Subject: Belt drive units for our gantry robots

We run gantry robots in our own parts warehouses and maintain them ourselves. We need a compact servo belt drive: a 400 W, 220 V servo motor with a 10:1 planetary gearbox, belt pulley and foot bracket. We will take 3,000 a year for new and refitted axes.

Each moves a 30 kg carriage on a level axis, with 15 m/s² acceleration, 60 N drag and short moves at 1.2 m/s. We need 12.3 N m at 300 rpm at the output, 43 N m for short peaks, and at most 0.1 mm of gear play at the belt. Position must survive a power cut. The bearings should last 15,000 hours at rated pull.

The drive bolts to a beam with two M8 screws, 102 mm apart and 25 mm from the edge. Its shaft lies 41 mm above the beam. Both strands of a 25 mm HTD 5M belt drop past that edge, with the belt's middle 15 mm from it. Without cables, the unit must stay within 240 x 140 x 85 mm and 2.8 kg, because it rides on a moving beam. The halls are dusty, sometimes splashed, and reach 35 °C; we ask for IP54. Our cabinet drives give 10.1 A peak.

Motors fail at different times from gearboxes. A fitter must change the motor with hand tools, leaving the belt on, and unplug its cables. Our spares use the 60 mm flange: pilot 50 x 3, four M5 on a 70 circle, 14 mm shaft, 30 long.

We aim for 380 dollars a unit. We understand that you machine, cut gears, press sheet metal, weld and wind motors, and buy in castings, forgings, mouldings, sintered parts, profiles, heat treatment and electronics.

**Design reasoning**

**What the belt asks of the shaft**

The carriage needs 30 x 15 + 60 = 510 N. A 24-tooth pulley moves the belt 120 mm a turn on a 38.2 mm pitch circle, so this pull takes 9.7 N m. The rotor with its clamp hub and collar, estimated at 0.26 kg cm², adds about 2.0 N m through the gearing, and the output's own parts 0.1 N m. Together that is 11.8 N m of the 12.3 available.

At 1.2 m/s the output turns at 600 rpm and the motor at 6,000. With 0.55 N m/A hot, its line voltage is then 0.55/√3 x 628 = 200 V, of about 220 V. Cold magnets add about a tenth and load adds more, so the drive must weaken the field; the buyer must be asked whether it can. A 22-tooth pulley would need 218 V. A 28-tooth one would need 13.2 N m. Of the sizes between, I take 24 teeth, which leaves 0.5 N m in hand for belt and idler.

Rated pull is 2 x 12,300/38.2 = 644 N. With pretension the shaft carries 1.3 times that, 837 N. At 43 N m the return strand is slack and the load is 2,250 N.

**Carrying an overhung belt in a short gearbox**

| Choice | Taken | Alternative | Why it loses |
|---|---|---|---|
| Pulley support | overhung | outboard bearing | the belt could not slip off the front |
| Output bearings | either side of the planets, 42 mm apart | two side by side, 12 mm apart | 2,250 x 41/12 = 7.7 kN on a bearing with 5 kN static rating |
| Gear stages | one | two | another 23.5 mm ring makes the unit 241 mm long |
| Bracket | foot and plate, screwed | milled from one block | 0.99 kg of stock, against 0.28 kg |
| Stator | one-piece sheets, needle-wound | separate teeth | more copper, but more joining; price decides |

The belt's middle lies 29 mm ahead of the 6004 front bearing. At the peak this bearing carries 2,250 x 71/42 = 3.8 kN, and the 6805 behind the planets 1.55 kN of its static 2.6 kN. At rated pull the 6004 carries 1.4 kN. With a dynamic rating of 9.95 kN, that gives (9.95/1.415)³ x 10⁶/(300 x 60) = 19,300 h.

The shaft is 14 mm, with a 1.5 mm radius at its 20 mm journal. At the end of that radius the peak bends it with 2,250 x 18.5/269 = 155 MPa, 260 at the notch; tempered 42CrMo4 bears some 350 in fatigue. The key presses the aluminium pulley with 43,000/(7 x 2 x 15) = 205 MPa, yield being near 275; that holds for short peaks, but wear of the keyway under reversals must be tested.

**Ten to one from a 13-tooth sun**

Ratio 10 needs a ring with nine times the sun's teeth. Teeth of 13, 52 and 117 at module 0.4 put the planets 13 mm from the axis and the ring's roots on 47.4 mm, inside a 59.8 mm body. The tooth sum of 130 does not divide by three, so the planets stand 43, 44 and 43 mesh steps apart; their tips still clear by 1.2 mm.

The sun's neck is 4.55 mm and sees 16 x 4,450/(π x 4.55³) = 240 MPa of shear at the peak. Each mesh has 0.03 mm of backlash. At the planet pins that is 0.03/13 rad, or 0.044 mm at the belt.

**A motor that comes off without the belt**

The gearbox takes the 14 mm motor shaft in a slit hub. A collar with one M4 screw closes it. At 4 kN the grip is 0.12 x π x 14 x 4,000 = 21 N m, less what bends the sleeve, against 4.45 N m. A key alone would add play at every reversal. The screw is reached through a plugged side hole, opposite the cables.

The motor has 12 slots, ten poles and a 42 mm stack. At 1.27 N m its rotor surface, 26.8 mm across, carries 27 kPa of shear. Sixty turns a tooth fill 37 % of the slot. Copper loss at the rated 2.5 A is 3 x 2.5² x 2.4 = 45 W cold and 63 W at 120 °C, which leaves through housing and bracket. An optical disc gives the position; two magnetic latches on a backup cell count turns with the supply off.

**Holding it to the beam**

At the peak the belt tips the foot over its front edge with 2,250 x 15 = 34 N m. The M8 screws, 25 mm behind, hold that with 1,350 N together, of some 17 kN preload each. The plate's two M5 screws have only 5.5 mm of lever and need 3.1 kN each, of about 7 kN preload. The foot's slots let the unit shift 6 mm either way across the shaft.

A steel bracket would add 0.39 kg and use up nearly all of the mass allowance, so it is aluminium.

**Pieces at 3,000 a year**

| Pieces | Material | Process | What it asks |
|---|---|---|---|
| Foot, plate | 6061-T6 | milling | flat stock, few settings |
| Output housing, motor adapter | 6061-T6 | turning, milling | each seat turned with its pilot or spigot |
| Pulley | 6061-T6 | toothed extrusion, sawn and turned | constant tooth section |
| Pulley flanges | 5052-H32 | stamping | one gauge, flared rim |
| Ring gear | 42CrMo4 | turning, broaching after tempering | open ends |
| Sun, planets | 16MnCr5 | hobbing, case-hardening, grinding | run-out for the hob |
| Carrier, input hub | 42CrMo4 | turning, milling, grinding | pin holes in one setting |
| Cheek, collar, motor shaft | C45 | turning, milling; bearing journals ground | bar shapes |
| Motor shields | A380 | die casting, machining | draft, cored pockets |
| Motor housing | 6063-T6 | extrusion, boring | one outline |
| Stator and rotor sheets | M400-50A | stamping | 0.5 mm sheet |
| Encoder cover, coil insulators | PBT-GF30 | injection moulding | draft |
| Balance rings, encoder hub | 6061-T6 | turning | bar shapes |
| Insulating disc; access plug | PET; TPE | die cutting; moulding | flat film; flexible rim |
| Two boards | FR4 | circuit boards | round outlines |

Bearings, seals, magnets, wire, code disc, connectors and fasteners are bought. So is the needle cup in each planet.

**Cables**

Power and encoder cables plug into sockets on one side. Each socket has its own screws, so unplugging a cable leaves its gasket shut. Inside, the phase leads keep a loop under the power socket's hood, and the encoder lead is long enough to open the cover.

**Building and repairing**

The motor is built on its shaft. A sleeve presses each motor bearing on by its inner ring while the shaft stands on the anvil, so no press force passes through balls. The output housing is screwed to the plate before the ring and adapter go on, while a straight driver reaches.

To change a motor, the fitter unplugs it, pulls the side plug, moves the carriage by up to 12 mm until the clamp screw faces the hole, slackens it and takes out four M5 screws. On refitting, the flange is tightened before the clamp, so the bearings are not preloaded.

**Check against the request**

| Target | Verdict |
|---|---|
| 400 W, 220 V, 10:1 | ratio met, 1 + 117/13 = 10; output power to be tested |
| 12.3 N m at 300 rpm; 35 °C hall | to be tested; winding estimated near 120 °C, class F |
| 43 N m peak within 10.1 A | to be tested; estimated 9.5 A; pulley key and sun still open |
| 30 kg, 15 m/s², 60 N drag | torque met by calculation, 11.8 N m for 0.08 s, of 12.3 N m rated; near top speed to be tested |
| 1.2 m/s | to be tested under load; 200 V hot, about 220 V cold, before load |
| Play 0.1 mm | 0.044 mm from the teeth; needle clearance and key fit come on top; whole train to be tested |
| Position after power cut | met while the backup cell at the drive lasts and the encoder cable stays plugged in; after a motor change the axis must be homed |
| 15,000 h | 19,300 h for the 6004, the most loaded output bearing; life of the planet needles to be worked out and tested |
| 240 x 140 x 85 mm | met: 217.5 x 125 x 73.5 |
| 2.8 kg | met: 2.4 kg estimated |
| IP54 | to be tested; the gearbox's flat joints have no gaskets and need sealant |
| Beam, belt and 60 mm flange | met: screws 102 and 25 mm, shaft 41, belt 15; pilot 50 x 3, M5 on 70, shaft 14 x 30 |
| Motor change, belt left on | met |
| 3,000 a year | served by dies, moulds and profiles |
| 380 dollars | not costed; served by one gear stage, one-piece stator, cast shields and a ring gear that is not hardened after broaching |

Weak spots that stay open:

- There is no brake and the gearbox back-drives, so this unit must never hold a lifting axis.
- The small sun's flanks see an estimated 1,830 MPa at the peak, on a thin case. Peaks must stay short; the buyer must say how long and how often, for the life of flanks and neck.
- The winding has no sensor; the drive protects it from current and encoder temperature, which the buyer has to confirm.

design.py (build123d, millimetres) builds the pieces and their assembly, and ends with product, the parts list, where each made piece names the folder of its shop programs. Its other words: bodies: what moves as one, the first standing still; joins: how the copies of a body hold; joints: a tree, each at 0 in the pose drawn; couples: gears, screws, belts and cables; cables: drawn only; order: each copy with the way it comes from, and how far; show: about six seconds of the product at work; stands: false if it is held, hung or bolted down; mounted: what a wall, door or bench holds; part_of: the larger machine; in_place: wound, tied or threaded where it sits; yearly: how many are made in a year; spec: the ratings, loads, sizes and flows of such a product; drives: what moves each axis; tools: tool points with their payload; tolerances: datums, sizes and fits that matter, by piece. Part 1 of 3:

FILE: design.py
"""Servo belt drive unit: 400 W servo motor, 10:1 planetary gearbox, timing pulley and foot bracket.

x runs along the shaft to the motor's rear, from the gearbox's mounting face. Round pieces are built about their own z,
which lies along x once they are placed; their x then points to the connector side and their y up. Turned outlines are
rows of (diameter, z) or (diameter, z, chamfer).
"""

import math

from build123d import *


# ---------------------------------------------------------------- standard faces and fits
AXIS_Z = 41
FRAME, CORNER_D = 60, 80  # 60 mm servo flange: pilot 50 x 3, four M5 on 70, shaft 14
PILOT_D, PILOT_L, BOLT_CIRCLE, SHAFT_D = 50, 3, 70, 14
SLIP, BEARING_FIT = 0.03, 0.01  # off a spigot; on a k5 journal
CLOSE, SEAT_FIT = 0.015, 0.015  # off an h6 shaft; off a bore that a bought pin or ring is pressed into
LEAD = 0.5  # lead-in chamfer
PITCH = {2: 0.4, 3: 0.5, 4: 0.7, 5: 0.8}
TAP_DRILL = {2: 1.6, 3: 2.5, 4: 3.3, 5: 4.2}
CLEARANCE = {2: 2.4, 3: 3.4, 4: 4.5, 5: 5.5}
B6004, B6805, B6903, B6002 = (20, 42, 12, 27), (25, 37, 7, 28.8), (17, 30, 7, 21.2), (15, 32, 9, 20.4)  # bore, outside, width, inner ring's outside
BALL_SHARE = 0.28  # a ball's size, as a share of outside less bore
KEY_W, KEY_L, KEY_SHAFT_DEPTH, KEY_HUB_DEPTH = 5, 20, 3, 2.3  # DIN 6885 A 5 x 5
CORD, CORD_GROOVE = 1.5, 2  # O-rings
KEY_ANGLE = 258

# ---------------------------------------------------------------- bracket
FOOT_L, FOOT_W, FOOT_T, FOOT_CLIP = 125, 40, 10, 3
REBATE, RELIEF_W = 1.5, 40
SLOT_W, SLOT_L, SLOT_X, SLOT_Y = 9, 21, 15, 51  # for M8
PLATE_W, PLATE_H, PLATE_T, PLATE_CLIP = 85, 65, 10, 2
FOOT_SCREW_X, FOOT_SCREW_Y, FOOT_SCREW_L, FOOT_SINK_D, FOOT_SINK = -4.5, 35, 16, 9, 5.5
FOOT_SCREW_TAP = 15
FOOT_DOWEL_Y, FOOT_DOWEL_D, FOOT_DOWEL_L = 17, 4, 12

# ---------------------------------------------------------------- pulley, HTD 5M for a 25 mm belt
PULLEY_X, PULLEY_L, PULLEY_TEETH = -40.5, 31, 24
PITCH_D = round(PULLEY_TEETH * 5 / math.pi, 2)
PULLEY_D = PITCH_D - 1.14
GROOVE_W, GROOVE_DEPTH, TOOTH_EDGE = 3.2, 2.2, 0.45
PULLEY_BOSS_D, PULLEY_BOSS_L = 30, 2.5
RIM_D, RIM_T, RIM_FLARE, RIM_PLAY = 42, 1, 10, 0.1
STAKE_D, STAKE_EDGE, STAKE_FACE_D = 31.6, 0.3, 27.6
SET_SCREW_ANGLES, SET_SCREW_L = (0, 90), 6

# ---------------------------------------------------------------- gearbox
GEAR_FLANGE_T, RING_X, ADAPTER_X, CONE_X, MOTOR_X = 7.5, 21, 44.5, 56, 84
BODY_D = FRAME - 0.2  # under the flats, so that the mill doesn't graze it
GEAR_SCREW_L = 20
SPIGOT_L = 2  # both housings centre on the ring's tooth tips
BODY_CIRCLE, BODY_SPREAD, BODY_SINK_D = 53.5, 12, 6  # a pair of M3 behind each corner
BODY_SCREW_L, BODY_SCREW_X, BODY_TAP = 45, 58, 9
BODY_DOWEL_D, BODY_DOWEL_L, BODY_DOWEL_AT = 3, 8, (0, -BODY_CIRCLE / 2)
MODULE, PRESSURE_ANGLE, SHIFT, BACKLASH = 0.4, 20, 0.5, 0.015
SUN_TEETH, PLANET_TEETH, RING_TEETH, PLANETS = 13, 52, 117, 3
RATIO = 1 + RING_TEETH / SUN_TEETH
MESH_STEP = 360 / (SUN_TEETH + RING_TEETH)  # a planet meshes only at whole steps, so the three stand 43, 44 and 43 steps apart
PIN_ANGLES = [MESH_STEP * round(360 * k / PLANETS / MESH_STEP) for k in range(PLANETS)]
ORBIT = MODULE * (SUN_TEETH + PLANET_TEETH) / 2
SUN_TIP_D, CASE_DEPTH = 6.3, 0.07  # topped, so that the case leaves a tough core in the tips
PLANET_TIP_D = MODULE * (PLANET_TEETH + 2 - 2 * SHIFT)
RING_TIP_D = MODULE * (RING_TEETH - 1.6 - 2 * SHIFT)  # short tips clear the planets' root fillets
RING_ROOT_D = MODULE * (RING_TEETH + 2.5 - 2 * SHIFT)
FRONT_BEARING_X, OUTPUT_LIP_D = -2, 35
REAR_BEARING_X, REAR_FLOAT, REAR_RELIEF_D = ADAPTER_X - SPIGOT_L, 0.3, 34  # the planets run between the carrier's two bearings
SHAFT_END_X, SHAFT_STEP_X, KEY_X = -35, -5, -22
SHAFT_STEP_R = 1.5  # the belt bends the shaft at this shoulder
CARRIER_D, CARRIER_X, CARRIER_T, CARRIER_NECK_D, CARRIER_ROOM_D = 41, 15, 8.4, 25, 42.5
PLANET_ROOM_D, SUN_ROOM_D = 22.5, 22  # what is left between these stands as three posts
PIN_D, PIN_L, PIN_SEAT, THRUST_D, THRUST_T, END_PLAY = 6, 20, 4.8, 12, 0.5, 0.1
PIN_HOLE, PLANET_W = PIN_D - 0.02, 10
PIN_POSITION, JOURNAL_POSITION = 0.012, 0.02  # zones for the axes of pin holes and journal, in carrier and cheek
NEEDLE_D, NEEDLE_L, CUP_WALL, ROLLER_D, ROLLERS = 10, 9, 0.5, 1.5, 12  # HK0609
CARRIER_FACE_X = CARRIER_X + CARRIER_T
PLANET_X = CARRIER_FACE_X + THRUST_T + END_PLAY
CHEEK_X = PLANET_X + PLANET_W + END_PLAY + THRUST_T
CHEEK_D, CHEEK_BORE, CHEEK_T, CHEEK_NECK_D, HUB_ROOM_D = 43, 10, 7.2, 27, 19
CHEEK_CIRCLE, CHEEK_SCREW_L, CHEEK_SEAT, CHEEK_TAP = 34, 10, 4, 7
SUN_W, SUN_NECK_D, SUN_BLEND, SUN_SHANK_D, SUN_SHANK_L = 10.4, 4.55, 1.5, 7, 8
SUN_FIT = 0.04  # the h6 shank's oversize in the hub's H7 bore; this grip alone carries the motor's torque
SUN_X = PLANET_X - (SUN_W - PLANET_W) / 2
HUB_X, HUB_NOSE_D, HUB_FLOOR_X, HUB_COLLAR_D, HUB_LAND = 42, 14, 53.5, 20, 1.5
INPUT_BEARING_X, INPUT_LIP_D, INPUT_LIP_T = 51.5, 26.5, 1.2
CLAMP_X, CLAMP_W, SLEEVE_D, HUB_SLIT_W, HUB_SLIT_L = 66.5, 10, 16, 2, 11.5
CLAMP_D, CLAMP_SLIT, CLAMP_SEAT, CLAMP_SINK_D, CLAMP_SCREW_L = 32, 1.5, 5, 7.5, 12
SMALL_PIN_D, CLAMP_PIN_L, CLAMP_PIN_HOLE, CLAMP_SPOT_D, CLAMP_SPOT = 2.5, 6, 2.7, 5, 2.8
CLAMP_BACK_FLAT, CLAMP_SIDE_FLAT = 13.7, 15.1  # from the axis; they balance the slits and the screw's seat
CAVITY_D, CAVITY_X = 40, 61
ACCESS_D, ACCESS_Y, ACCESS_DEPTH, ACCESS_BORE, PLUG_WALL = 12.5, 11, 5, 10, 0.8
MOTOR_TAP = 10
OUTPUT_CLIP = dict(groove=19, slot=1.3, t=1.2, lug=4, b=2.6, hole=2, wide=4, gap=3.6)  # DIN 471 20 x 1.2
SHAFT_CLIP = dict(groove=16.2, slot=1.1, t=1, lug=3.8, b=2.3, hole=1.7, wide=3.4, gap=3.3)  # DIN 471 17 x 1
HOUSING_CLIP = dict(groove=44.5, slot=1.85, t=1.75, lug=5.9, b=4.1, hole=2.5, gap=7.1)  # DIN 472 42 x 1.75
ADAPTER_CLIP = dict(groove=31.4, slot=1.3, t=1.2, lug=4.8, b=3, hole=2, gap=5.5)  # DIN 472 30 x 1.2
SHIELD_CLIP = dict(groove=33.7, slot=1.3, t=1.2, lug=5.4, b=3.2, hole=2.5, gap=6.6)  # DIN 472 32 x 1.2

# ---------------------------------------------------------------- motor
MOTOR_L, MOTOR_SHAFT_L, MOTOR_FLANGE_T = 93, 30, 6.5
HOUSING_X, REAR_X, COVER_X = MOTOR_X + MOTOR_FLANGE_T, 158, 163
HOUSING_L, REAR_T, COVER_L = REAR_X - HOUSING_X, COVER_X - REAR_X, MOTOR_X + MOTOR_L - COVER_X
RECESS, RECESS_R, EDGE_R = 18.75, 6, 1.2  # the corners give way to the flange screws
EAR_D, EAR_STEP, EAR_TOP_D = 81, 4, 79
LOCK_WASHER_T, MOTOR_SCREW_L = 1.2, 16
TIE_AT, NOTCH_R = (15.5, 26), 3
TIE_L, TIE_SEAT = 75, 1.8  # the heads stay under the cover's face
COVER_SCREW_AT, COVER_SCREW_L, COVER_SEAT = (-TIE_AT[0], TIE_AT[1]), 16, 11.5
DRAFT, CORE_DRAFT, CAST_STOCK, CAST_CORNER = 1, 3, 0.3, 0.6
STATOR_D, STATOR_BORE, STACK_X, SHEET, SHEETS, SLOTS = 54.2, 27.6, 104, 0.5, 84, 12
STACK_L = SHEET * SHEETS
SHRINK = 0.08  # the stack's oversize; the aluminium housing grows 0.05 more than it when hot
FRONT_BORE = STATOR_D - 1  # the step between the housing's two bores stops the stack
STATOR_PIN_X, STATOR_PIN_L, STATOR_NOTCH = 143, 4, (2.6, 1.3)
TOOTH_W, SLOT_MOUTH, SHOE_BACK, SLOT_START, SLOT_END = 4.2, 2.2, 14.4, 15, 24
LINER_T, COIL_START, COIL_END, COIL_GAP, TAIL_D, TAIL_R = 0.2, 15.3, 23.75, 0.25, 0.8, 17.3
NEEDLE_LANE = 1.4  # stays free between two coils for the winding needle
INSULATOR_D, INSULATOR_BORE, INSULATOR_T, INSULATOR_H, INSULATOR_WALL = 52.8, 28.2, 1.2, 5, (25, 26.2)
GATE_FLAT = 26  # from the axis; on it the insulator's gate stub stays clear of the housing's front bore
WIRE_D, TURNS = 0.475, 60  # the copper fills 37 % of a slot; 2.4 ohm a phase, and 0.55 N m an ampere when hot
LUG_W, LUG_T = 4.1, 1.1
SCREEN_D, SCREEN_BORE, SCREEN_T = 53.6, 32.4, 0.25  # film between the connection ring and the rear shield
STAR_D, STAR_BORE, STAR_T, STAR_HOLE = 52, 28.4, 1, 1
STAR_X = STACK_X + STACK_L + INSULATOR_H
PHASE_D, PHASE_PITCH, PHASE_PAD_R = 1.1, 4.2, 21.8
POLES, SKEW, CORE_D, CORE_BORE, RIB_W, RIB_H = 10, 3, 21, 17, 0.6, 0.5
CORE_KEY_W, CORE_KEY_DEPTH, TAB_H = 2, 0.8, 0.65
MAGNET_T, MAGNET_EDGE, MAGNET_L, GLUE, BAND_D = 2.7, 2.6, 20.8, 0.05, 26.8
BALANCE_D, BALANCE_T, BALANCE_HUB_D, BALANCE_L, ROTOR_COLLAR_D = 25, 2.5, 20, 6.5, 19
MOTOR_BEARING_X, END_BEARING_X = 87, 153.5  # each on a shoulder of the shaft
SEAL_D, SEAL_W, SEAL_LIP_D, SEAL_LIP_T = 24, 5, 22, 0.8
BOSS_D, BOSS_END, POCKET_D, POCKET_FLOOR = 37, 15, 48, 1.5
SHIELD_SPIGOT_L, FRONT_GROOVE_D, REAR_GROOVE_D = 4, 51, 52
WAVE_H, WAVE_SQUEEZE, END_WALL, END_HOLE_D = 1.6, 0.9, 1.7, 20
FLOAT_SEAT_D = B6002[1] + 0.015  # the rear bearing slides in it as the shaft warms
COVER_BORE, COVER_GROOVE_D, REAR_POCKET_D, REAR_WEB = 53.3, 51, 47.6, 3
COVER_WALL, COVER_FILLET, LOBE_CORE_D, LOBE_CORE_L = 2, 2, 4.4, 10
COVER_DENT = (10, 8, 0.6)
COVER_MOUTH_D, COVER_LEAD, PRY_NOTCH = 54.2, 1.2, (6, 1.5, 1)  # lead-in for the O-ring; notch for a blade, underneath
MOTOR_KEY_X, CENTRE_TAP = 66, 11
TAPER_D, TAPER, TAPER_L = 9, 0.1, 4.6  # encoder seat, 9 mm 1:10
TAPER_X = END_BEARING_X + B6002[2] + 0.2
ENCODER_HUB_X, ENCODER_HUB_L, ENCODER_HUB_D, ENCODER_SCREW_L = 163.2, 6.3, 13, 10
TURN_MAGNET_D, TURN_MAGNET_T = 16, 1
DISC_X, DISC_D, DISC_T, DISC_SEAT_D, TRACK_R = 167.6, 26, 1, 18, 10.7
BOARD_X, BOARD_D, BOARD_BORE, BOARD_T, BOARD_HOLE = 171, 50, 9, 1.6, 3.2
POST_D, POST_AT, POST_TAP, BOARD_SCREW_L = 6.4, [(0, 21), (0, -21)], 5.5, 6
HEADER_AT, HEADER, HEADER_PITCH, SIGNAL_WIRE_D = (10, -11), (12.75, 6.1, 2), 1.5, 0.7  # Molex Pico-Lock, six poles, on the cover's side

# ---------------------------------------------------------------- connectors, cables and labels
POWER_X0, POWER_X1, POWER_W, POWER_H = 133, 157, 22, 16
POWER_CAP_X, POWER_CAP_H, POWER_STEP_X, POWER_STEP_H = 143.5, 21.5, 139, 17.5
GASKET_T, GASKET_SQUEEZE = 0.8, 0.2
POWER_SCREW_X, POWER_SCREW_Y = 151, 8.5
SOCKET_T, SOCKET_W, SOCKET_CLIP, POWER_SCREW_L, POWER_GRIP = 7, 28, 1, 12, 3
SOCKET_SCREW_IN, SOCKET_SCREW_Y, SOCKET_SCREW_L, SOCKET_SEAT, SOCKET_TAP, SOCKET_SPARE, SMALL_SINK_D = 2.7, 11.5, 8, 4.9, 3.7, 1.6, 4.2
WINDOW_X, WINDOW, WINDOW_R, COLLAR_T, COLLAR_L = 150.5, (7.4, 11), 2.5, 0.8, 2.8
LEAD_X, LEAD_R, LEAD_H, LEAD_PITCH, LOOP_X = STAR_X + STAR_T + PHASE_D / 2, 3 * PHASE_D, 1.4, 2.6, 140
BLOCK_X, SHROUD_D, SHROUD_L, CONTACT_D, CONTACT_L, CONTACT_PITCH = 146, 1.4, 3, 1.6, 5, 5
EARTH_X, EARTH_Y, EARTH_SCREW_L, EARTH_ROOM, TAG_T, TAG_EYE, TAG_ANGLE = 149, 9, 4, (13.7, 24.2, 2.5), 0.3, 6, 35
GLAND_D, GLAND_L, GLAND_H, POWER_CABLE_D, SIGNAL_CABLE_D = 10, 10, 10.5, 6.5, 6
SIGNAL_X, SIGNAL_WINDOW, SIGNAL_PAD, SIGNAL_FLANGE_T, SIGNAL_BOSS_H, SIGNAL_NOSE = 171, (5.6, 9), (12, 22), 2.5, 5, 2
SIGNAL_H, SIGNAL_SCREW_AT, SIGNAL_SCREW_L, SIGNAL_GRIP, INSERT_D, INSERT_L = 9, (3, 8), 5, 3, 3, 3
RATING_X, RATING, GEAR_LABEL_X, GEAR_LABEL_ARC, FILM = 124.5, (44, 28), 18, (40, 95), 0.1
GEAR_STICKER_AT, GEAR_STICKER_D, MOTOR_STICKER_X, MOTOR_STICKER = (74.5, -15), 9.5, 125.5, (26, 14)


# ================================================================ helpers
def polar(r, angle):
    return (r * math.cos(math.radians(angle)), r * math.sin(math.radians(angle)))


def circle_of(d, count, start=0):
    return [polar(d / 2, start + 360 * k / count) for k in range(count)]


def pinwheel(u, v):
    return [(u, v), (-v, u), (-u, -v), (v, -u)]


BOLTS, CHEEK_SCREWS = circle_of(BOLT_CIRCLE, 4, 45), circle_of(CHEEK_CIRCLE, PLANETS, 180 / PLANETS)
BODY_SCREWS = [p for side in (-1, 1) for p in circle_of(BODY_CIRCLE, 4, 45 + side * BODY_SPREAD)]
PINS, TIES, COVER_SCREWS = [polar(ORBIT, angle) for angle in PIN_ANGLES], pinwheel(*TIE_AT), pinwheel(*COVER_SCREW_AT)
UP, DOWN = (Align.CENTER, Align.CENTER, Align.MIN), (Align.CENTER, Align.CENTER, Align.MAX)


def contour(rows, bore=False):
    """The (radius, z) points of a turned outside or bore, with its chamfers; both ends meet a flat face."""
    points = [Vector(row[0] / 2, row[1]) for row in rows]
    face = Vector(1 if bore else -1, 0)
    points, out = [points[0] + face, *points, points[-1] + face], []
    for before, here, after, row in zip(points, points[1:], points[2:], rows):
        out += [here + (side - here).normalized() * row[2] for side in (before, after)] if len(row) > 2 else [here]
    return [(round(p.X, 4), round(p.Y, 4)) for p in out]


def half_section(outside, inside=None):
    """The sketch to revolve: between an outside and a bore, or the axis."""
    outer = contour(outside)
    inner = contour(inside, bore=True) if inside else [(0, outer[0][1]), (0, outer[-1][1])]
    with BuildSketch(Plane.XZ) as section:
        with BuildLine():
            Polyline(*outer, *reversed(inner), close=True)
        make_face()
    return section.sketch


def ring_section(bore, outside, z, width):
    return half_section([(outside, z), (outside, z + width)], [(bore, z), (bore, z + width)])


def drill(places, d, depth, point=False):
    """Holes that go down from each place of the open part, flat or ending in the drill's point."""
    with Locations(*places):
        Cylinder(d / 2, depth, align=DOWN, mode=Mode.SUBTRACT)
        if point:
            with Locations((0, 0, -depth)):
                Cone(0, d / 2, 0.3 * d, align=DOWN, mode=Mode.SUBTRACT)


def tap(places, d, depth, spare=3):
    """Blind tapped holes, drilled some pitches deeper."""
    drill(places, d, depth)
    drill(places, TAP_DRILL[d], depth + spare * PITCH[d], point=True)


def on(z, points):
    return [Pos(u, v, z) for u, v in points]


def gear_outline(teeth, shift, tip_d, root_d, thinner):
    """Involute teeth, the first on +x; for a ring, the outline of its bore."""
    pitch_r, alpha = MODULE * teeth / 2, math.radians(PRESSURE_ANGLE)
    base_r, involute = pitch_r * math.cos(alpha), lambda a: math.tan(a) - a
    thick = MODULE * (math.pi / 2 + 2 * shift * math.tan(alpha)) - thinner
    half = lambda r: math.degrees(thick / (2 * pitch_r) + involute(alpha) - involute(math.acos(base_r / max(r, base_r))))
    tip, root = tip_d / 2, root_d / 2
    start = max(root, base_r)
    with BuildLine() as tooth:
        for side in (-1, 1):
            ThreePointArc(*[polar(r, side * half(r)) for r in (start, (start + tip) / 2, tip)])
            if start > root:
                Line(*[polar(r, side * half(r)) for r in (root, start)])
        ThreePointArc(*[polar(tip, side * half(tip)) for side in (-1, 0, 1)])
        ThreePointArc(*[polar(root, a) for a in (half(root), 180 / teeth, 360 / teeth - half(root))])
    return Face(Wire([edge.rotate(Axis.Z, 360 * k / teeth) for k in range(teeth) for edge in tooth.edges()]))


def cut_teeth(teeth, shift, tip_d):
    return gear_outline(teeth, shift, tip_d, MODULE * (teeth - 2.5 + 2 * shift), BACKLASH)


def trim_to_frame(z0, z1):
    """Leaves what lies within the 60 mm square."""
    with Locations((0, 0, z0)):
        Box(FRAME, FRAME, z1 - z0, align=UP, mode=Mode.INTERSECT)


def keyway(z):
    """A closed keyway on the +x side of a 14 mm shaft."""
    with BuildSketch(Plane.YZ.offset(SHAFT_D / 2 - KEY_SHAFT_DEPTH)) as slot:
        with Locations((0, z)):
            SlotOverall(KEY_L, KEY_W, rotation=90)
    extrude(slot.sketch, amount=KEY_W, mode=Mode.SUBTRACT)


# ================================================================ bracket and pulley
def foot_plan():
    with BuildSketch() as plan:
        with Locations((FOOT_W / 2 - PLATE_T, 0)):
            Rectangle(FOOT_W, FOOT_L)
        chamfer(plan.vertices(), FOOT_CLIP)
        with Locations((SLOT_X, SLOT_Y), (SLOT_X, -SLOT_Y)):
            SlotOverall(SLOT_L, SLOT_W, rotation=90, mode=Mode.SUBTRACT)
    return plan.face()


def make_foot():
    with BuildPart() as foot:
        extrude(foot_plan(), amount=FOOT_T)
        with BuildSketch(Plane.XY.offset(FOOT_T)):
            Rectangle(PLATE_T, FOOT_L, align=(Align.MAX, Align.CENTER))  # rebate for the plate
            Rectangle(FOOT_W, RELIEF_W, align=(Align.MIN, Align.CENTER))  # relief under the gearbox
        extrude(amount=-REBATE, mode=Mode.SUBTRACT)
        with Locations(*[Pos(FOOT_SCREW_X, y) * Rot(X=180) for y in (FOOT_SCREW_Y, -FOOT_SCREW_Y)]):
            CounterBoreHole(CLEARANCE[5] / 2, FOOT_SINK_D / 2, FOOT_SINK)
        drill(on(FOOT_T, [(FOOT_SCREW_X, FOOT_DOWEL_Y)]), FOOT_DOWEL_D - SEAT_FIT, FOOT_T)
    return foot.part


def plate_face():
    with BuildSketch() as face:
        Rectangle(PLATE_W, PLATE_H)
        chamfer(face.vertices().group_by(Axis.Y)[-1], PLATE_CLIP)
        Circle(PILOT_D / 2, mode=Mode.SUBTRACT)
    return face.face()


def make_upright_plate():
    with BuildPart() as plate:
        extrude(plate_face(), amount=-PLATE_T)
        chamfer(plate.edges().filter_by(GeomType.CIRCLE).sort_by(Axis.Z)[-1], LEAD)
        drill(on(0, BOLTS), 5, PLATE_T)
        underside = lambda u: Pos(u, -PLATE_H / 2, FOOT_SCREW_X) * Rot(X=90)
        tap([underside(FOOT_SCREW_Y), underside(-FOOT_SCREW_Y)], 5, FOOT_SCREW_TAP)
        drill([underside(FOOT_DOWEL_Y)], FOOT_DOWEL_D + SLIP, FOOT_DOWEL_L / 2 + 1, point=True)
    return plate.part


PULLEY_OUTSIDE = [(PULLEY_BOSS_D, 0), (PULLEY_BOSS_D, PULLEY_BOSS_L), (RIM_D, PULLEY_BOSS_L), (RIM_D, PULLEY_L - PULLEY_BOSS_L),
                  (PULLEY_BOSS_D, PULLEY_L - PULLEY_BOSS_L), (PULLEY_BOSS_D, PULLEY_L)]
PULLEY_INSIDE = [(SHAFT_D, 0, LEAD), (SHAFT_D, PULLEY_L, LEAD)]


def pulley_section():
    with BuildSketch() as section:
        Circle(PULLEY_D / 2)
        with PolarLocations(PULLEY_D / 2, PULLEY_TEETH, start_angle=180 / PULLEY_TEETH):
            SlotOverall(2 * GROOVE_DEPTH, GROOVE_W, mode=Mode.SUBTRACT)
        fillet([v for v in section.vertices() if math.hypot(v.X, v.Y) > PULLEY_D / 2 - 0.01 and abs(v.Y) > 0.01], TOOTH_EDGE)
    return section.sketch


def make_pulley(staked=True):
    """Both bosses are rolled over the flanges; before that they are plain."""
    lip = [(STAKE_FACE_D, 0), (STAKE_D, PULLEY_BOSS_L - RIM_T - STAKE_EDGE), (STAKE_D, PULLEY_BOSS_L - RIM_T), (PULLEY_BOSS_D, PULLEY_BOSS_L - RIM_T)]
    outside = [*lip, *PULLEY_OUTSIDE[1:-1], *[(d, PULLEY_L - z) for d, z in reversed(lip)]] if staked else PULLEY_OUTSIDE
    with BuildPart() as pulley:
        extrude(pulley_section(), amount=PULLEY_L)
        revolve(half_section(outside, PULLEY_INSIDE), Axis.Z, mode=Mode.INTERSECT)
        Box(SHAFT_D / 2 + KEY_HUB_DEPTH, KEY_W, PULLEY_L, align=(Align.MIN, Align.CENTER, Align.MIN), mode=Mode.SUBTRACT)
        drill([Rot(Z=a) * Pos(PULLEY_D / 2, 0, PULLEY_L / 2) * Rot(Y=90) for a in SET_SCREW_ANGLES], 4, PULLEY_D / 2)
    return pulley.part


def flange_face(z):
    """One face of the pulley's flange: flat over the teeth, then flared to lead the belt in."""
    return [(0, z), (PULLEY_D / 2, z), (RIM_D, z + (RIM_D - PULLEY_D / 2) * math.tan(math.radians(RIM_FLARE)))]


def make_pulley_flange():
    with BuildPart() as flange:
        with BuildSketch(Plane.XZ):
            with BuildLine():
                Polyline(*flange_face(0), *reversed(flange_face(RIM_T)), close=True)
            make_face()
        revolve(axis=Axis.Z)
        revolve(ring_section(PULLEY_BOSS_D + RIM_PLAY, RIM_D, -RIM_T, 4 * RIM_T), Axis.Z, mode=Mode.INTERSECT)
    return flange.part


# ================================================================ gearbox
HOUSING_END, GEAR_SEAT_D, SPIGOT_D = RING_X + SPIGOT_L, B6004[1] - SEAT_FIT, RING_TIP_D - SLIP
FRONT_BEARING_END = FRONT_BEARING_X + B6004[2]
OUTPUT_OUTSIDE = [(PILOT_D - SLIP, -PILOT_L, LEAD), (PILOT_D - SLIP, 0), (CORNER_D, 0), (CORNER_D, GEAR_FLANGE_T), (BODY_D, GEAR_FLANGE_T),
                  (BODY_D, RING_X, 0.2), (SPIGOT_D, RING_X), (SPIGOT_D, HOUSING_END, 0.3)]
OUTPUT_INSIDE = [(OUTPUT_LIP_D, -PILOT_L, 0.3), (OUTPUT_LIP_D, FRONT_BEARING_X), (GEAR_SEAT_D, FRONT_BEARING_X), (GEAR_SEAT_D, CARRIER_X - 1.5),
                 (CARRIER_ROOM_D, CARRIER_X - 0.5), (CARRIER_ROOM_D, HOUSING_END, 0.3)]


def make_output_housing():
    with BuildPart() as housing:
        revolve(half_section(OUTPUT_OUTSIDE, OUTPUT_INSIDE), Axis.Z)
        trim_to_frame(-PILOT_L, HOUSING_END)
        revolve(ring_section(OUTPUT_LIP_D, HOUSING_CLIP["groove"], FRONT_BEARING_END, HOUSING_CLIP["slot"]), Axis.Z, mode=Mode.SUBTRACT)
        drill(on(GEAR_FLANGE_T, BOLTS), CLEARANCE[5], GEAR_FLANGE_T)
        tap(on(RING_X, BODY_SCREWS), 3, BODY_TAP)
        drill(on(RING_X, [BODY_DOWEL_AT]), BODY_DOWEL_D - SEAT_FIT, BODY_DOWEL_L / 2 + 1, point=True)
    return housing.part


RING_L = ADAPTER_X - RING_X
RING_OUTSIDE, RING_INSIDE = [(BODY_D, 0, 0.2), (BODY_D, RING_L, 0.2)], [(RING_TIP_D, 0, 0.3), (RING_TIP_D, RING_L, 0.3)]


def ring_teeth():
    return gear_outline(RING_TEETH, -SHIFT, RING_ROOT_D, RING_TIP_D, -BACKLASH)


def make_ring_gear():
    with BuildPart() as ring:
        revolve(half_section(RING_OUTSIDE, RING_INSIDE), Axis.Z)
        extrude(ring_teeth(), RING_L, (0, 0, 1), mode=Mode.SUBTRACT)
        drill(on(RING_L, BODY_SCREWS), CLEARANCE[3], RING_L)
        drill(on(RING_L, [BODY_DOWEL_AT]), BODY_DOWEL_D + SLIP, RING_L)
    return ring.part


ADAPTER_L, INPUT_SEAT_Z = MOTOR_X - ADAPTER_X, INPUT_BEARING_X - ADAPTER_X
REAR_FLOOR_Z = REAR_BEARING_X + B6805[2] + REAR_FLOAT - ADAPTER_X
ADAPTER_OUTSIDE = [(SPIGOT_D, -SPIGOT_L, 0.3), (SPIGOT_D, 0), (BODY_D, 0, 0.2), (BODY_D, CONE_X - ADAPTER_X),
                   (CORNER_D, CONE_X - ADAPTER_X + (CORNER_D - BODY_D) / 2), (CORNER_D, ADAPTER_L, 0.3)]
# Both bearing seats are H7: the carrier's rear bearing floats, and the input bearing keeps its play for the motor shaft's run-out.
ADAPTER_INSIDE = [(B6805[1], -SPIGOT_L, LEAD), (B6805[1], REAR_FLOOR_Z), (REAR_RELIEF_D, REAR_FLOOR_Z), (REAR_RELIEF_D, INPUT_SEAT_Z - INPUT_LIP_T),
                  (INPUT_LIP_D, INPUT_SEAT_Z - INPUT_LIP_T), (INPUT_LIP_D, INPUT_SEAT_Z), (B6903[1], INPUT_SEAT_Z), (B6903[1], CAVITY_X - ADAPTER_X, 0.3),
                  (CAVITY_D, CAVITY_X - ADAPTER_X), (CAVITY_D, ADAPTER_L - PILOT_L - 0.5), (PILOT_D, ADAPTER_L - PILOT_L - 0.5), (PILOT_D, ADAPTER_L, LEAD)]
ADAPTER_GROOVE_Z = INPUT_SEAT_Z + B6903[2]


def make_motor_adapter():
    with BuildPart() as adapter:
        revolve(half_section(ADAPTER_OUTSIDE, ADAPTER_INSIDE), Axis.Z)
        trim_to_frame(-SPIGOT_L, ADAPTER_L)
        revolve(ring_section(INPUT_LIP_D, ADAPTER_CLIP["groove"], ADAPTER_GROOVE_Z, ADAPTER_CLIP["slot"]), Axis.Z, mode=Mode.SUBTRACT)
        tap(on(ADAPTER_L, BOLTS), 5, MOTOR_TAP)
        drill(on(ADAPTER_L, BODY_SCREWS), BODY_SINK_D, MOTOR_X - BODY_SCREW_X)
        drill(on(ADAPTER_L, BODY_SCREWS), CLEARANCE[3], ADAPTER_L)
        drill([Pos(*BODY_DOWEL_AT) * Rot(X=180)], BODY_DOWEL_D - SEAT_FIT, BODY_DOWEL_L / 2 + 1, point=True)
        access = [Pos(-FRAME / 2, ACCESS_Y, CLAMP_X - ADAPTER_X) * Rot(Y=-90)]  # the key's way to the clamp screw
        drill(access, ACCESS_D, ACCESS_DEPTH)
        drill(access, ACCESS_BORE, FRAME / 2 - CLAMP_SEAT)
    return adapter.part


PLUG_D, PLUG_BEAD_D = ACCESS_D + 0.3, ACCESS_D + 0.6  # a bead and the rim grip the hole
PLUG_OUTSIDE = [(PLUG_D - 0.2, -ACCESS_DEPTH, 0.4), (PLUG_D - 0.15, -3.8), (PLUG_BEAD_D, -3), (PLUG_D - 0.1, -2.2), (PLUG_D, -1.2), (PLUG_BEAD_D, 0)]


def make_access_plug():
    with BuildPart() as plug:
        revolve(half_section(PLUG_OUTSIDE), Axis.Z)
        Cone(PLUG_D / 2 - PLUG_WALL - 0.15, PLUG_D / 2 - PLUG_WALL, ACCESS_DEPTH - PLUG_WALL, align=DOWN, mode=Mode.SUBTRACT)
    return plug.part


JOURNAL_D, CHEEK_JOURNAL_D, HUB_JOURNAL_D = [size[0] + BEARING_FIT for size in (B6004, B6805, B6903)]
CARRIER_OUTSIDE = [(SHAFT_D - CLOSE, SHAFT_END_X, LEAD), (SHAFT_D - CLOSE, SHAFT_STEP_X), (JOURNAL_D, SHAFT_STEP_X, 0.3), (JOURNAL_D, FRONT_BEARING_END),
                   (CARRIER_NECK_D, FRONT_BEARING_END), (CARRIER_NECK_D, CARRIER_X), (CARRIER_D, CARRIER_X, 0.3), (CARRIER_D, CHEEK_X, 0.3)]
CARRIER_GROOVE_Z = FRONT_BEARING_X - OUTPUT_CLIP["slot"]
CHEEK_PIN_SEAT = PIN_L - PIN_SEAT - (CHEEK_X - CARRIER_FACE_X)


def planet_window():
    """Open to the rim, round the pin on +x."""
    with BuildSketch() as window:
        SlotCenterPoint((CARRIER_D / 2, 0), (ORBIT, 0), PLANET_ROOM_D)
    return window.sketch


def make_carrier():
    """Output shaft and planet cage in one; the posts carry the cheek and set the planets' end play."""
    with BuildPart() as carrier:
        revolve(half_section(CARRIER_OUTSIDE), Axis.Z)
        fillet(carrier.edges().filter_by(GeomType.CIRCLE).filter_by_position(Axis.Z, SHAFT_STEP_X, SHAFT_STEP_X).sort_by(SortBy.RADIUS)[0], SHAFT_STEP_R)
        revolve(ring_section(OUTPUT_CLIP["groove"], CARRIER_NECK_D, CARRIER_GROOVE_Z, OUTPUT_CLIP["slot"]), Axis.Z, mode=Mode.SUBTRACT)
        keyway(KEY_X)
        with BuildSketch(Plane.XY.offset(CARRIER_FACE_X)):
            Circle(SUN_ROOM_D / 2)
            with Locations(*[Rot(Z=angle) for angle in PIN_ANGLES]):
                add(planet_window())
        extrude(amount=CHEEK_X - CARRIER_FACE_X, mode=Mode.SUBTRACT)
        drill(on(CARRIER_FACE_X, PINS), PIN_HOLE, PIN_SEAT + 0.6, point=True)
        tap(on(CHEEK_X, CHEEK_SCREWS), 3, CHEEK_TAP)
        tap([Pos(Z=SHAFT_END_X) * Rot(X=180)], 5, CENTRE_TAP)
    return carrier.part


CHEEK_SHOULDER_Z = REAR_BEARING_X - CHEEK_X
CHEEK_L, CHEEK_FLOOR_Z = CHEEK_SHOULDER_Z + B6805[2], HUB_X - 1 - CHEEK_X
CHEEK_OUTSIDE = [(CHEEK_D, 0, 0.3), (CHEEK_D, CHEEK_T, 0.3), (CHEEK_NECK_D, CHEEK_T), (CHEEK_NECK_D, CHEEK_SHOULDER_Z), (CHEEK_JOURNAL_D, CHEEK_SHOULDER_Z),
                 (CHEEK_JOURNAL_D, CHEEK_L, LEAD)]
CHEEK_INSIDE = [(CHEEK_BORE, 0, LEAD), (CHEEK_BORE, CHEEK_FLOOR_Z), (HUB_ROOM_D, CHEEK_FLOOR_Z), (HUB_ROOM_D, CHEEK_L, 0.3)]


def make_carrier_cheek():
    """Closes the cage and carries the rear bearing; the planet pins are its dowels."""
    with BuildPart() as cheek:
        revolve(half_section(CHEEK_OUTSIDE, CHEEK_INSIDE), Axis.Z)
        drill([Pos(*p) * Rot(X=180) for p in PINS], PIN_HOLE, CHEEK_PIN_SEAT + 0.6, point=True)
        drill(on(CHEEK_T, CHEEK_SCREWS), BODY_SINK_D, CHEEK_T - CHEEK_SEAT)
        drill(on(CHEEK_T, CHEEK_SCREWS), CLEARANCE[3], CHEEK_T)
    return cheek.part


PLANET_INSIDE = [(NEEDLE_D - SEAT_FIT, 0, 0.4), (NEEDLE_D - SEAT_FIT, PLANET_W, 0.4)]


def make_planet_gear():
    with BuildPart() as planet:
        extrude(cut_teeth(PLANET_TEETH, -SHIFT, PLANET_TIP_D), PLANET_W, (0, 0, 1))
        revolve(half_section([(PLANET_TIP_D + 1, 0), (PLANET_TIP_D + 1, PLANET_W)], PLANET_INSIDE), Axis.Z, mode=Mode.INTERSECT)
    return planet.part


SUN_SHANK_Z, SUN_HOBBED = HUB_X - SUN_X, SUN_W + SUN_BLEND
SUN_STEM = [(SUN_SHANK_D + SUN_FIT, SUN_HOBBED), (SUN_SHANK_D + SUN_FIT, SUN_SHANK_Z + SUN_SHANK_L, 0.4)]


def make_sun_pinion():
    """The neck has a radius at both ends; it lets the hob run out, and the teeth centre themselves between the planets."""
    with BuildPart() as sun:
        extrude(cut_teeth(SUN_TEETH, SHIFT, SUN_TIP_D), SUN_HOBBED, (0, 0, 1))
        revolve(half_section(SUN_STEM), Axis.Z)
        with BuildSketch(Plane.XZ):
            with Locations((SUN_NECK_D / 2 + SUN_BLEND, (SUN_W + SUN_SHANK_Z) / 2)):
                SlotOverall(SUN_SHANK_Z - SUN_W, 2 * SUN_BLEND, rotation=90)
        revolve(axis=Axis.Z, mode=Mode.SUBTRACT)
    return sun.part


HUB_L, HUB_GROOVE_Z = CLAMP_X + CLAMP_W / 2 - HUB_X, INPUT_BEARING_X - SHAFT_CLIP["slot"] - HUB_X
HUB_JOURNAL_Z, HUB_COLLAR_Z = HUB_GROOVE_Z - HUB_LAND, INPUT_BEARING_X + B6903[2] - HUB_X
HUB_OUTSIDE = [(HUB_NOSE_D, 0, 0.3), (HUB_NOSE_D, HUB_JOURNAL_Z), (HUB_JOURNAL_D, HUB_JOURNAL_Z, 0.3), (HUB_JOURNAL_D, HUB_COLLAR_Z), (HUB_COLLAR_D, HUB_COLLAR_Z),
               (HUB_COLLAR_D, HUB_L - HUB_SLIT_L, 0.2), (SLEEVE_D - CLOSE, HUB_L - HUB_SLIT_L), (SLEEVE_D - CLOSE, HUB_L, 0.3)]
HUB_INSIDE = [(SUN_SHANK_D, 0, 0.3), (SUN_SHANK_D, HUB_FLOOR_X - HUB_X), (SHAFT_D, HUB_FLOOR_X - HUB_X), (SHAFT_D, HUB_L, 0.3)]


def make_input_hub():
    """The sun's shank sits in the nose, ahead of the bearing, so that it doesn't swell the journal."""
    with BuildPart() as hub:
        revolve(half_section(HUB_OUTSIDE, HUB_INSIDE), Axis.Z)
        revolve(ring_section(SHAFT_CLIP["groove"], HUB_COLLAR_D, HUB_GROOVE_Z, SHAFT_CLIP["slot"]), Axis.Z, mode=Mode.SUBTRACT)
        with BuildSketch(Plane.XZ):
            with Locations((0, HUB_L)):
                SlotOverall(2 * HUB_SLIT_L, HUB_SLIT_W, rotation=90)
        extrude(amount=-HUB_COLLAR_D, mode=Mode.SUBTRACT)
        drill([Pos(0, -SLEEVE_D / 2, CLAMP_X - HUB_X) * Rot(X=90)], CLAMP_PIN_HOLE, SLEEVE_D / 2)
    return hub.part


CLAMP_OUTSIDE, CLAMP_INSIDE = [(CLAMP_D, 0, LEAD), (CLAMP_D, CLAMP_W, LEAD)], [(SLEEVE_D, 0, 0.3), (SLEEVE_D, CLAMP_W, 0.3)]


def make_clamp_collar():
    """A pin, pressed flush with its spot face, keeps it on the sleeve and its slit over the sleeve's. Two flats balance it."""
    with BuildPart() as collar:
        revolve(half_section(CLAMP_OUTSIDE, CLAMP_INSIDE), Axis.Z)
        Box(CLAMP_SLIT, CLAMP_D, CLAMP_W, align=(Align.CENTER, Align.MIN, Align.MIN), mode=Mode.SUBTRACT)
        across = [Pos(-CLAMP_D / 2, ACCESS_Y, CLAMP_W / 2) * Rot(Y=-90)]
        with BuildSketch(Plane.YZ.offset(-CLAMP_SEAT)):  # open seat for the screw's head
            SlotCenterPoint((CLAMP_D / 2, CLAMP_W / 2), (ACCESS_Y, CLAMP_W / 2), CLAMP_SINK_D)
        extrude(amount=-CLAMP_D, mode=Mode.SUBTRACT)
        drill(across, CLEARANCE[4], CLAMP_D / 2)
        drill(across, 4, CLAMP_D)
        with Locations((CLAMP_SIDE_FLAT, -CLAMP_BACK_FLAT)):
            Box(2 * CLAMP_D, 2 * CLAMP_D, CLAMP_W, align=(Align.MAX, Align.MIN, Align.MIN), mode=Mode.INTERSECT)
        back = [Pos(0, -CLAMP_D / 2, CLAMP_W / 2) * Rot(X=90)]
        drill(back, CLAMP_SPOT_D, CLAMP_SPOT)
        drill(back, SMALL_PIN_D - SEAT_FIT, CLAMP_D / 2)
    return collar.part


# ================================================================ motor: frame
def motor_outline():
    """The 60 mm square with its four recessed corners."""
    with BuildSketch() as outline:
        Rectangle(FRAME, FRAME)
        with GridLocations(2 * RECESS + FRAME, 2 * RECESS + FRAME, 2, 2):
            RectangleRounded(FRAME, FRAME, RECESS_R, mode=Mode.SUBTRACT)
        fillet([v for v in outline.vertices() if max(abs(v.X), abs(v.Y)) > FRAME / 2 - 0.01], EDGE_R)
    return outline.sketch


def screw_notches(u, v, z):
    """Four open seats for screw heads, each beside a corner."""
    with BuildSketch(Plane.XY.offset(z)) as notches:
        with PolarLocations(0, 4):
            with Locations((u + math.copysign(10 - NOTCH_R, u), v + 10 - NOTCH_R)):
                RectangleRounded(20, 20, NOTCH_R)
    return notches.sketch


def cored_ring(bore, outside, mouth, floor):
    """The section of a ring-shaped pocket in a die casting."""
    lean = 2 * abs(mouth - floor) * math.tan(math.radians(CORE_DRAFT))
    return half_section([(outside, mouth), (outside - lean, floor, CAST_CORNER)], [(bore, mouth), (bore + lean, floor, CAST_CORNER)])


FRONT_SPIGOT_D, REAR_SPIGOT_D = FRONT_BORE - SLIP, STATOR_D - SLIP
SEAT_Z, FRONT_SPIGOT_END = MOTOR_BEARING_X - MOTOR_X, MOTOR_FLANGE_T + SHIELD_SPIGOT_L
SEAL_FLOOR_Z = SEAT_Z - SEAL_LIP_T
FRONT_OUTSIDE = [(PILOT_D - SLIP, -PILOT_L, LEAD), (PILOT_D - SLIP, 0), (2 * FRAME, 0), (2 * FRAME, MOTOR_FLANGE_T), (FRONT_SPIGOT_D, MOTOR_FLANGE_T),
                 (FRONT_SPIGOT_D, FRONT_SPIGOT_END, 0.4), (BOSS_D + 3, FRONT_SPIGOT_END), (BOSS_D + 3, BOSS_END)]
# The seal's seat is open to the front, and the lip behind it is wider than the bearing's inner ring.
FRONT_INSIDE = [(SEAL_D, -PILOT_L, LEAD), (SEAL_D, SEAL_FLOOR_Z), (SEAL_LIP_D, SEAL_FLOOR_Z), (SEAL_LIP_D, SEAT_Z), (B6002[1], SEAT_Z), (B6002[1], BOSS_END, LEAD)]
FRONT_GROOVE_Z = MOTOR_FLANGE_T + (SHIELD_SPIGOT_L - CORD_GROOVE) / 2


def cast_front_shield():
    """As it leaves the die, which parts at the flange's front face."""
    s = CAST_STOCK
    outside = [(PILOT_D + 2 * s, -PILOT_L - s), (PILOT_D + 3 * s, -s, CAST_CORNER), (EAR_D, -s), (EAR_D - 0.3, EAR_STEP), (EAR_TOP_D, MOTOR_FLANGE_T + s),
               (FRONT_BORE + 3 * s, MOTOR_FLANGE_T + s, CAST_CORNER), (FRONT_BORE + 2 * s, FRONT_SPIGOT_END + s), (BOSS_D, FRONT_SPIGOT_END + s), (BOSS_D - 0.4, BOSS_END + s)]
    inside = [(SEAL_D - 2 * s, -PILOT_L - s), (SEAL_D - 3 * s, SEAL_FLOOR_Z - s, CAST_CORNER), (SEAL_LIP_D - 3 * s, SEAL_FLOOR_Z - s), (SEAL_LIP_D - 2 * s, SEAT_Z + s),
              (B6002[1] - 5 * s, SEAT_Z + s, CAST_CORNER), (B6002[1] - 2 * s, BOSS_END + s)]
    with BuildPart() as casting:
        with BuildSketch(Plane.XY.offset(-s)):
            Rectangle(FRAME + 0.2, FRAME + 0.2)
        extrude(amount=BOSS_END + 2 * s, taper=DRAFT, both=True)
        revolve(half_section(outside, inside), Axis.Z, mode=Mode.INTERSECT)
        revolve(cored_ring(BOSS_D, POCKET_D, FRONT_SPIGOT_END + s, POCKET_FLOOR), Axis.Z, mode=Mode.SUBTRACT)
    return casting.part

def make_front_shield():
    with BuildPart() as shield:
        add(cast_front_shield())
        revolve(half_section(FRONT_OUTSIDE, FRONT_INSIDE), Axis.Z, mode=Mode.INTERSECT)
        revolve(ring_section(FRONT_GROOVE_D, FRAME, FRONT_GROOVE_Z, CORD_GROOVE), Axis.Z, mode=Mode.SUBTRACT)
        revolve(ring_section(SEAL_D, SHIELD_CLIP["groove"], SEAT_Z + B6002[2], SHIELD_CLIP["slot"]), Axis.Z, mode=Mode.SUBTRACT)
        drill(on(MOTOR_FLANGE_T, BOLTS), CLEARANCE[5], MOTOR_FLANGE_T)
        drill(on(MOTOR_FLANGE_T, TIES), 3, MOTOR_FLANGE_T)
    return shield.part


def housing_section(bore):
    with BuildSketch() as section:
        add(motor_outline())
        Circle(bore / 2, mode=Mode.SUBTRACT)
        with Locations(*TIES):
            Circle(CLEARANCE[3] / 2, mode=Mode.SUBTRACT)
    return section.sketch


SOCKET_SCREWS = [(x, side * SOCKET_SCREW_Y) for x in (POWER_X0 + SOCKET_SCREW_IN, POWER_X1 - SOCKET_SCREW_IN) for side in (1, -1)]
SOCKET_TAPS, EARTH_TAP, STATOR_PIN_AT = [(y, x - HOUSING_X) for x, y in SOCKET_SCREWS], (EARTH_Y, EARTH_X - HOUSING_X), (0, STATOR_PIN_X - HOUSING_X)
STATOR_SEAT_L = REAR_X - STACK_X


def make_motor_housing():
    with BuildPart() as housing:
        extrude(housing_section(FRONT_BORE), amount=HOUSING_L)
        drill([Pos(Z=HOUSING_L)], STATOR_D, STATOR_SEAT_L)
        bores = housing.edges().filter_by(GeomType.CIRCLE).filter_by(lambda e: e.radius > STATOR_BORE / 2).group_by(Axis.Z)
        chamfer(bores[0] + bores[-1], LEAD)
        side = Plane.YZ.offset(FRAME / 2)
        with BuildSketch(side):
            with Locations((0, WINDOW_X - HOUSING_X)):
                RectangleRounded(WINDOW[1], WINDOW[0], WINDOW_R)
        extrude(amount=-FRAME / 4, mode=Mode.SUBTRACT)
        tap([side.location * Pos(*p) for p in SOCKET_TAPS], 2, SOCKET_TAP, SOCKET_SPARE)  # blind, as water reaches these screws
        drill([side.location * Pos(*EARTH_TAP)], 3, FRAME / 4)  # inside the gasket
        drill([side.location * Pos(*STATOR_PIN_AT)], SMALL_PIN_D - SEAT_FIT, FRAME / 4)  # so is the pin that clocks the stator
    return housing.part


END_SEAT_Z = END_BEARING_X - REAR_X
END_FLOOR_Z = END_SEAT_Z + B6002[2] + WAVE_H
POST_Z, REAR_SPIGOT_END, COVER_SPIGOT_D = BOARD_X - REAR_X, REAR_T + SHIELD_SPIGOT_L, COVER_BORE - 0.2
REAR_OUTSIDE = [(BOSS_D + 3, END_SEAT_Z), (BOSS_D + 3, -SHIELD_SPIGOT_L), (REAR_SPIGOT_D, -SHIELD_SPIGOT_L, 0.4), (REAR_SPIGOT_D, 0), (2 * FRAME, 0), (2 * FRAME, REAR_T),
                (COVER_SPIGOT_D, REAR_T), (COVER_SPIGOT_D, REAR_SPIGOT_END, 0.4), (COVER_GROOVE_D - 1, REAR_SPIGOT_END), (COVER_GROOVE_D - 1, POST_Z)]
REAR_INSIDE = [(FLOAT_SEAT_D, END_SEAT_Z, LEAD), (FLOAT_SEAT_D, END_FLOOR_Z), (END_HOLE_D - 1, END_FLOOR_Z), (END_HOLE_D - 1, POST_Z)]
REAR_GROOVES = [(REAR_GROOVE_D, -(SHIELD_SPIGOT_L + CORD_GROOVE) / 2), (COVER_GROOVE_D, REAR_T + (SHIELD_SPIGOT_L - CORD_GROOVE) / 2)]


def cast_rear_shield():
    """As it leaves the die, which parts at the plate's front face."""
    s, top = CAST_STOCK, END_FLOOR_Z + END_WALL
    outside = [(BOSS_D - 0.1, END_SEAT_Z - s), (BOSS_D, -SHIELD_SPIGOT_L - s), (STATOR_D + 2 * s, -SHIELD_SPIGOT_L - s), (STATOR_D + 3 * s, -s, CAST_CORNER), (STATOR_D + 8 * s, -s),
               (COVER_BORE + 2 * s, REAR_T), (COVER_BORE + s, REAR_SPIGOT_END), (REAR_POCKET_D + 0.1, REAR_SPIGOT_END), (REAR_POCKET_D, top)]
    inside = [(B6002[1] - 2 * s, END_SEAT_Z - s), (B6002[1] - 5 * s, END_FLOOR_Z - s, CAST_CORNER), (END_HOLE_D + 0.2, END_FLOOR_Z - s), (END_HOLE_D, top)]
    with BuildPart() as casting:
        revolve(half_section(outside, inside), Axis.Z)
        with BuildSketch(Plane.XY.offset(-s)):
            add(motor_outline())
            Circle(PILOT_D / 2, mode=Mode.SUBTRACT)
        extrude(amount=REAR_T + 2 * s, taper=DRAFT)
        revolve(cored_ring(BOSS_D, POCKET_D, -SHIELD_SPIGOT_L - s, POCKET_FLOOR), Axis.Z, mode=Mode.SUBTRACT)
        revolve(cored_ring(BOSS_D, REAR_POCKET_D, top, POCKET_FLOOR + REAR_WEB), Axis.Z, mode=Mode.SUBTRACT)
        with Locations(*on(POST_Z + s, POST_AT)):  # posts for the encoder board
            Cone(POST_D / 2 + 0.4, POST_D / 2, POST_Z - REAR_WEB, align=DOWN)
    return casting.part


def make_rear_shield():
    with BuildPart() as shield:
        add(cast_rear_shield())
        revolve(half_section(REAR_OUTSIDE, REAR_INSIDE), Axis.Z, mode=Mode.INTERSECT)
        for d, z in REAR_GROOVES:
            revolve(ring_section(d, FRAME, z, CORD_GROOVE), Axis.Z, mode=Mode.SUBTRACT)
        extrude(screw_notches(*TIE_AT, TIE_SEAT), amount=REAR_T - TIE_SEAT, mode=Mode.SUBTRACT)
        drill(on(REAR_T, TIES), CLEARANCE[3], REAR_T)
        drill(on(REAR_T, COVER_SCREWS), 3, REAR_T)
        tap(on(POST_Z, POST_AT), 3, POST_TAP)
    return shield.part


def cover_skin():
    with BuildPart() as skin:
        extrude(motor_outline(), amount=COVER_L, taper=DRAFT)
        with Locations((FRAME / 2, 0, 0)):  # flat pad for the encoder socket
            Box(1, SIGNAL_PAD[1] + 1, COVER_L, align=(Align.MAX, Align.CENTER, Align.MIN))
        extrude(screw_notches(*COVER_SCREW_AT, COVER_SEAT), amount=COVER_L, mode=Mode.SUBTRACT)
        with Locations((0, FRAME / 2 - COVER_DENT[2] - 0.2, COVER_L)):
            Box(COVER_DENT[0], 2, COVER_DENT[1], align=(Align.CENTER, Align.MIN, Align.MAX), mode=Mode.SUBTRACT)
    return skin.part


def cover_room():
    """What the core leaves hollow: the room for the encoder with its lead-in, the pry notch, the screw holes and the cored lobes."""
    with BuildPart() as room:
        Cone(COVER_BORE / 2 + 0.02, COVER_BORE / 2 - 0.1, COVER_L - COVER_WALL, align=UP)
        fillet(room.edges().filter_by(GeomType.CIRCLE).sort_by(Axis.Z)[-1], COVER_FILLET)
        Cone(COVER_MOUTH_D / 2, COVER_BORE / 2, COVER_LEAD, align=UP)
        with Locations((0, -FRAME / 2)):
            Box(PRY_NOTCH[0], 2 * PRY_NOTCH[1], PRY_NOTCH[2], align=UP)
        with Locations(*COVER_SCREWS):
            Cone(CLEARANCE[3] / 2 + 0.1, CLEARANCE[3] / 2, COVER_SEAT, align=UP)
        with Locations(*TIES):
            Cone(LOBE_CORE_D / 2, LOBE_CORE_D / 2 - 0.2, LOBE_CORE_L, align=UP)
    return room.part


# The encoder socket's own screws lie on one diagonal, its plug's on the other.
SIGNAL_FIXINGS, SIGNAL_SCREWS = [[(side * SIGNAL_SCREW_AT[0], hand * side * SIGNAL_SCREW_AT[1]) for side in (1, -1)] for hand in (1, -1)]


def cover_ports():
    """What the slide leaves hollow: the socket's window and the holes for its two inserts."""
    side = Plane.YZ.offset(FRAME / 2).shift_origin((FRAME / 2, 0, SIGNAL_X - COVER_X))
    with BuildPart() as ports:
        with BuildSketch(side):
            RectangleRounded(SIGNAL_WINDOW[1], SIGNAL_WINDOW[0], 1)
        extrude(amount=-6, taper=DRAFT / 2)
        with Locations(*[side.location * Pos(-y, x) for x, y in SIGNAL_FIXINGS]):
            Cylinder(INSERT_D / 2 - 0.045, INSERT_L, align=DOWN)  # blind, so that no water gets past; the hot insert melts its knurl in
    return ports.part


def make_encoder_cover():
    with BuildPart() as cover:
        add(cover_skin())
        add(cover_room(), mode=Mode.SUBTRACT)
        add(cover_ports(), mode=Mode.SUBTRACT)
    return cover.part


# ================================================================ motor: stator
HALF_SLOT = math.radians(180 / SLOTS)


def slot_side(u, gap):
    """How far from a tooth's middle, at u along it, a line lies that stays gap off the slot's middle."""
    return u * math.tan(HALF_SLOT) - gap / math.cos(HALF_SLOT)


def across_slot(points):
    """Points beside the first tooth, then their twins beside the second."""
    twin = lambda u, v: polar(math.hypot(u, v), 360 / SLOTS - math.degrees(math.atan2(v, u)))
    return [*points, *[twin(*p) for p in reversed(points)]]


def slot_outline():
    mouth = STATOR_BORE / 2 - 1
    side = [(mouth, slot_side(mouth, SLOT_MOUTH / 2)), (SHOE_BACK, slot_side(SHOE_BACK, SLOT_MOUTH / 2)), (SLOT_START, TOOTH_W / 2), (SLOT_END, TOOTH_W / 2)]
    points = across_slot(side)
    return [*points[:4], (SLOT_END, slot_side(SLOT_END, 0)), *points[4:]]


def stator_section(outside, bore):
    with BuildSketch() as section:
        Circle(outside / 2)
        Circle(bore / 2, mode=Mode.SUBTRACT)
        with PolarLocations(0, SLOTS):
            Polygon(*slot_outline(), align=None, mode=Mode.SUBTRACT)
    return section.sketch


def stator_notch():
    """Behind the first tooth; it runs on the housing's pin."""
    with BuildSketch() as notch:
        with Locations((STATOR_D / 2, 0)):
            Rectangle(2 * STATOR_NOTCH[1], STATOR_NOTCH[0])
    return notch.sketch


def make_stator_lamination():
    with BuildPart() as sheet:
        extrude(stator_section(STATOR_D + SHRINK, STATOR_BORE), amount=SHEET)
        extrude(stator_notch(), amount=SHEET, mode=Mode.SUBTRACT)
    return sheet.part


def make_coil_insulator():
    inner, outer = INSULATOR_WALL
    with BuildPart() as insulator:
        extrude(stator_section(INSULATOR_D, INSULATOR_BORE), amount=INSULATOR_T, taper=DRAFT)
        revolve(half_section([(2 * outer, INSULATOR_T), (2 * outer - 0.15, INSULATOR_H)], [(2 * inner, INSULATOR_T), (2 * inner + 0.15, INSULATOR_H)]), Axis.Z)
        with BuildSketch(Plane.XY.offset(INSULATOR_T)):
            with PolarLocations(INSULATOR_BORE / 2 + 0.05 + LUG_T / 2, SLOTS):  # lugs that keep the coils out of the bore
                Rectangle(LUG_T, LUG_W)
        extrude(amount=INSULATOR_H - INSULATOR_T, taper=DRAFT)
        extrude(stator_notch(), amount=INSULATOR_H, taper=-DRAFT, mode=Mode.SUBTRACT)
        with BuildSketch():
            with Locations((-GATE_FLAT, 0)):
                Rectangle(INSULATOR_D - 2 * GATE_FLAT, INSULATOR_D, align=(Align.MAX, Align.CENTER))
        extrude(amount=INSULATOR_H, taper=-DRAFT, mode=Mode.SUBTRACT)
    return insulator.part


def make_slot_liner():
    """Lines the slot's floor, both teeth and the backs of their shoes."""
    lip, bend = slot_side(SHOE_BACK, SLOT_MOUTH / 2), math.tan(math.radians(22.5))
    face = lambda t: across_slot([(SHOE_BACK + t * (1 + bend), lip), (SLOT_START + t * bend, TOOTH_W / 2 + t), (SLOT_END - t, TOOTH_W / 2 + t)])
    fold = lambda t: [*face(t)[:3], (SLOT_END - t, slot_side(SLOT_END - t, 0)), *face(t)[3:]]
    with BuildPart() as liner:
        with BuildSketch():
            Polygon(*reversed(fold(LINER_T)), *fold(0), align=None)
        extrude(amount=STACK_L / 2 + INSULATOR_T, both=True)
    return liner.part


def make_phase_paper():
    """Folded to a U, it springs open in the needle's lane between two phases and shuts the slot."""
    depth, length, outward = COIL_END - SLOT_START, STACK_L + 2 * INSULATOR_H - 0.5, (Align.MIN, Align.CENTER, Align.CENTER)
    with BuildPart() as paper:
        with Locations((SLOT_START, 0)):
            Box(depth, NEEDLE_LANE, length, align=outward)
        with Locations((SLOT_START + LINER_T, 0)):
            Box(depth, NEEDLE_LANE - 2 * LINER_T, length, align=outward, mode=Mode.SUBTRACT)
    return paper.part
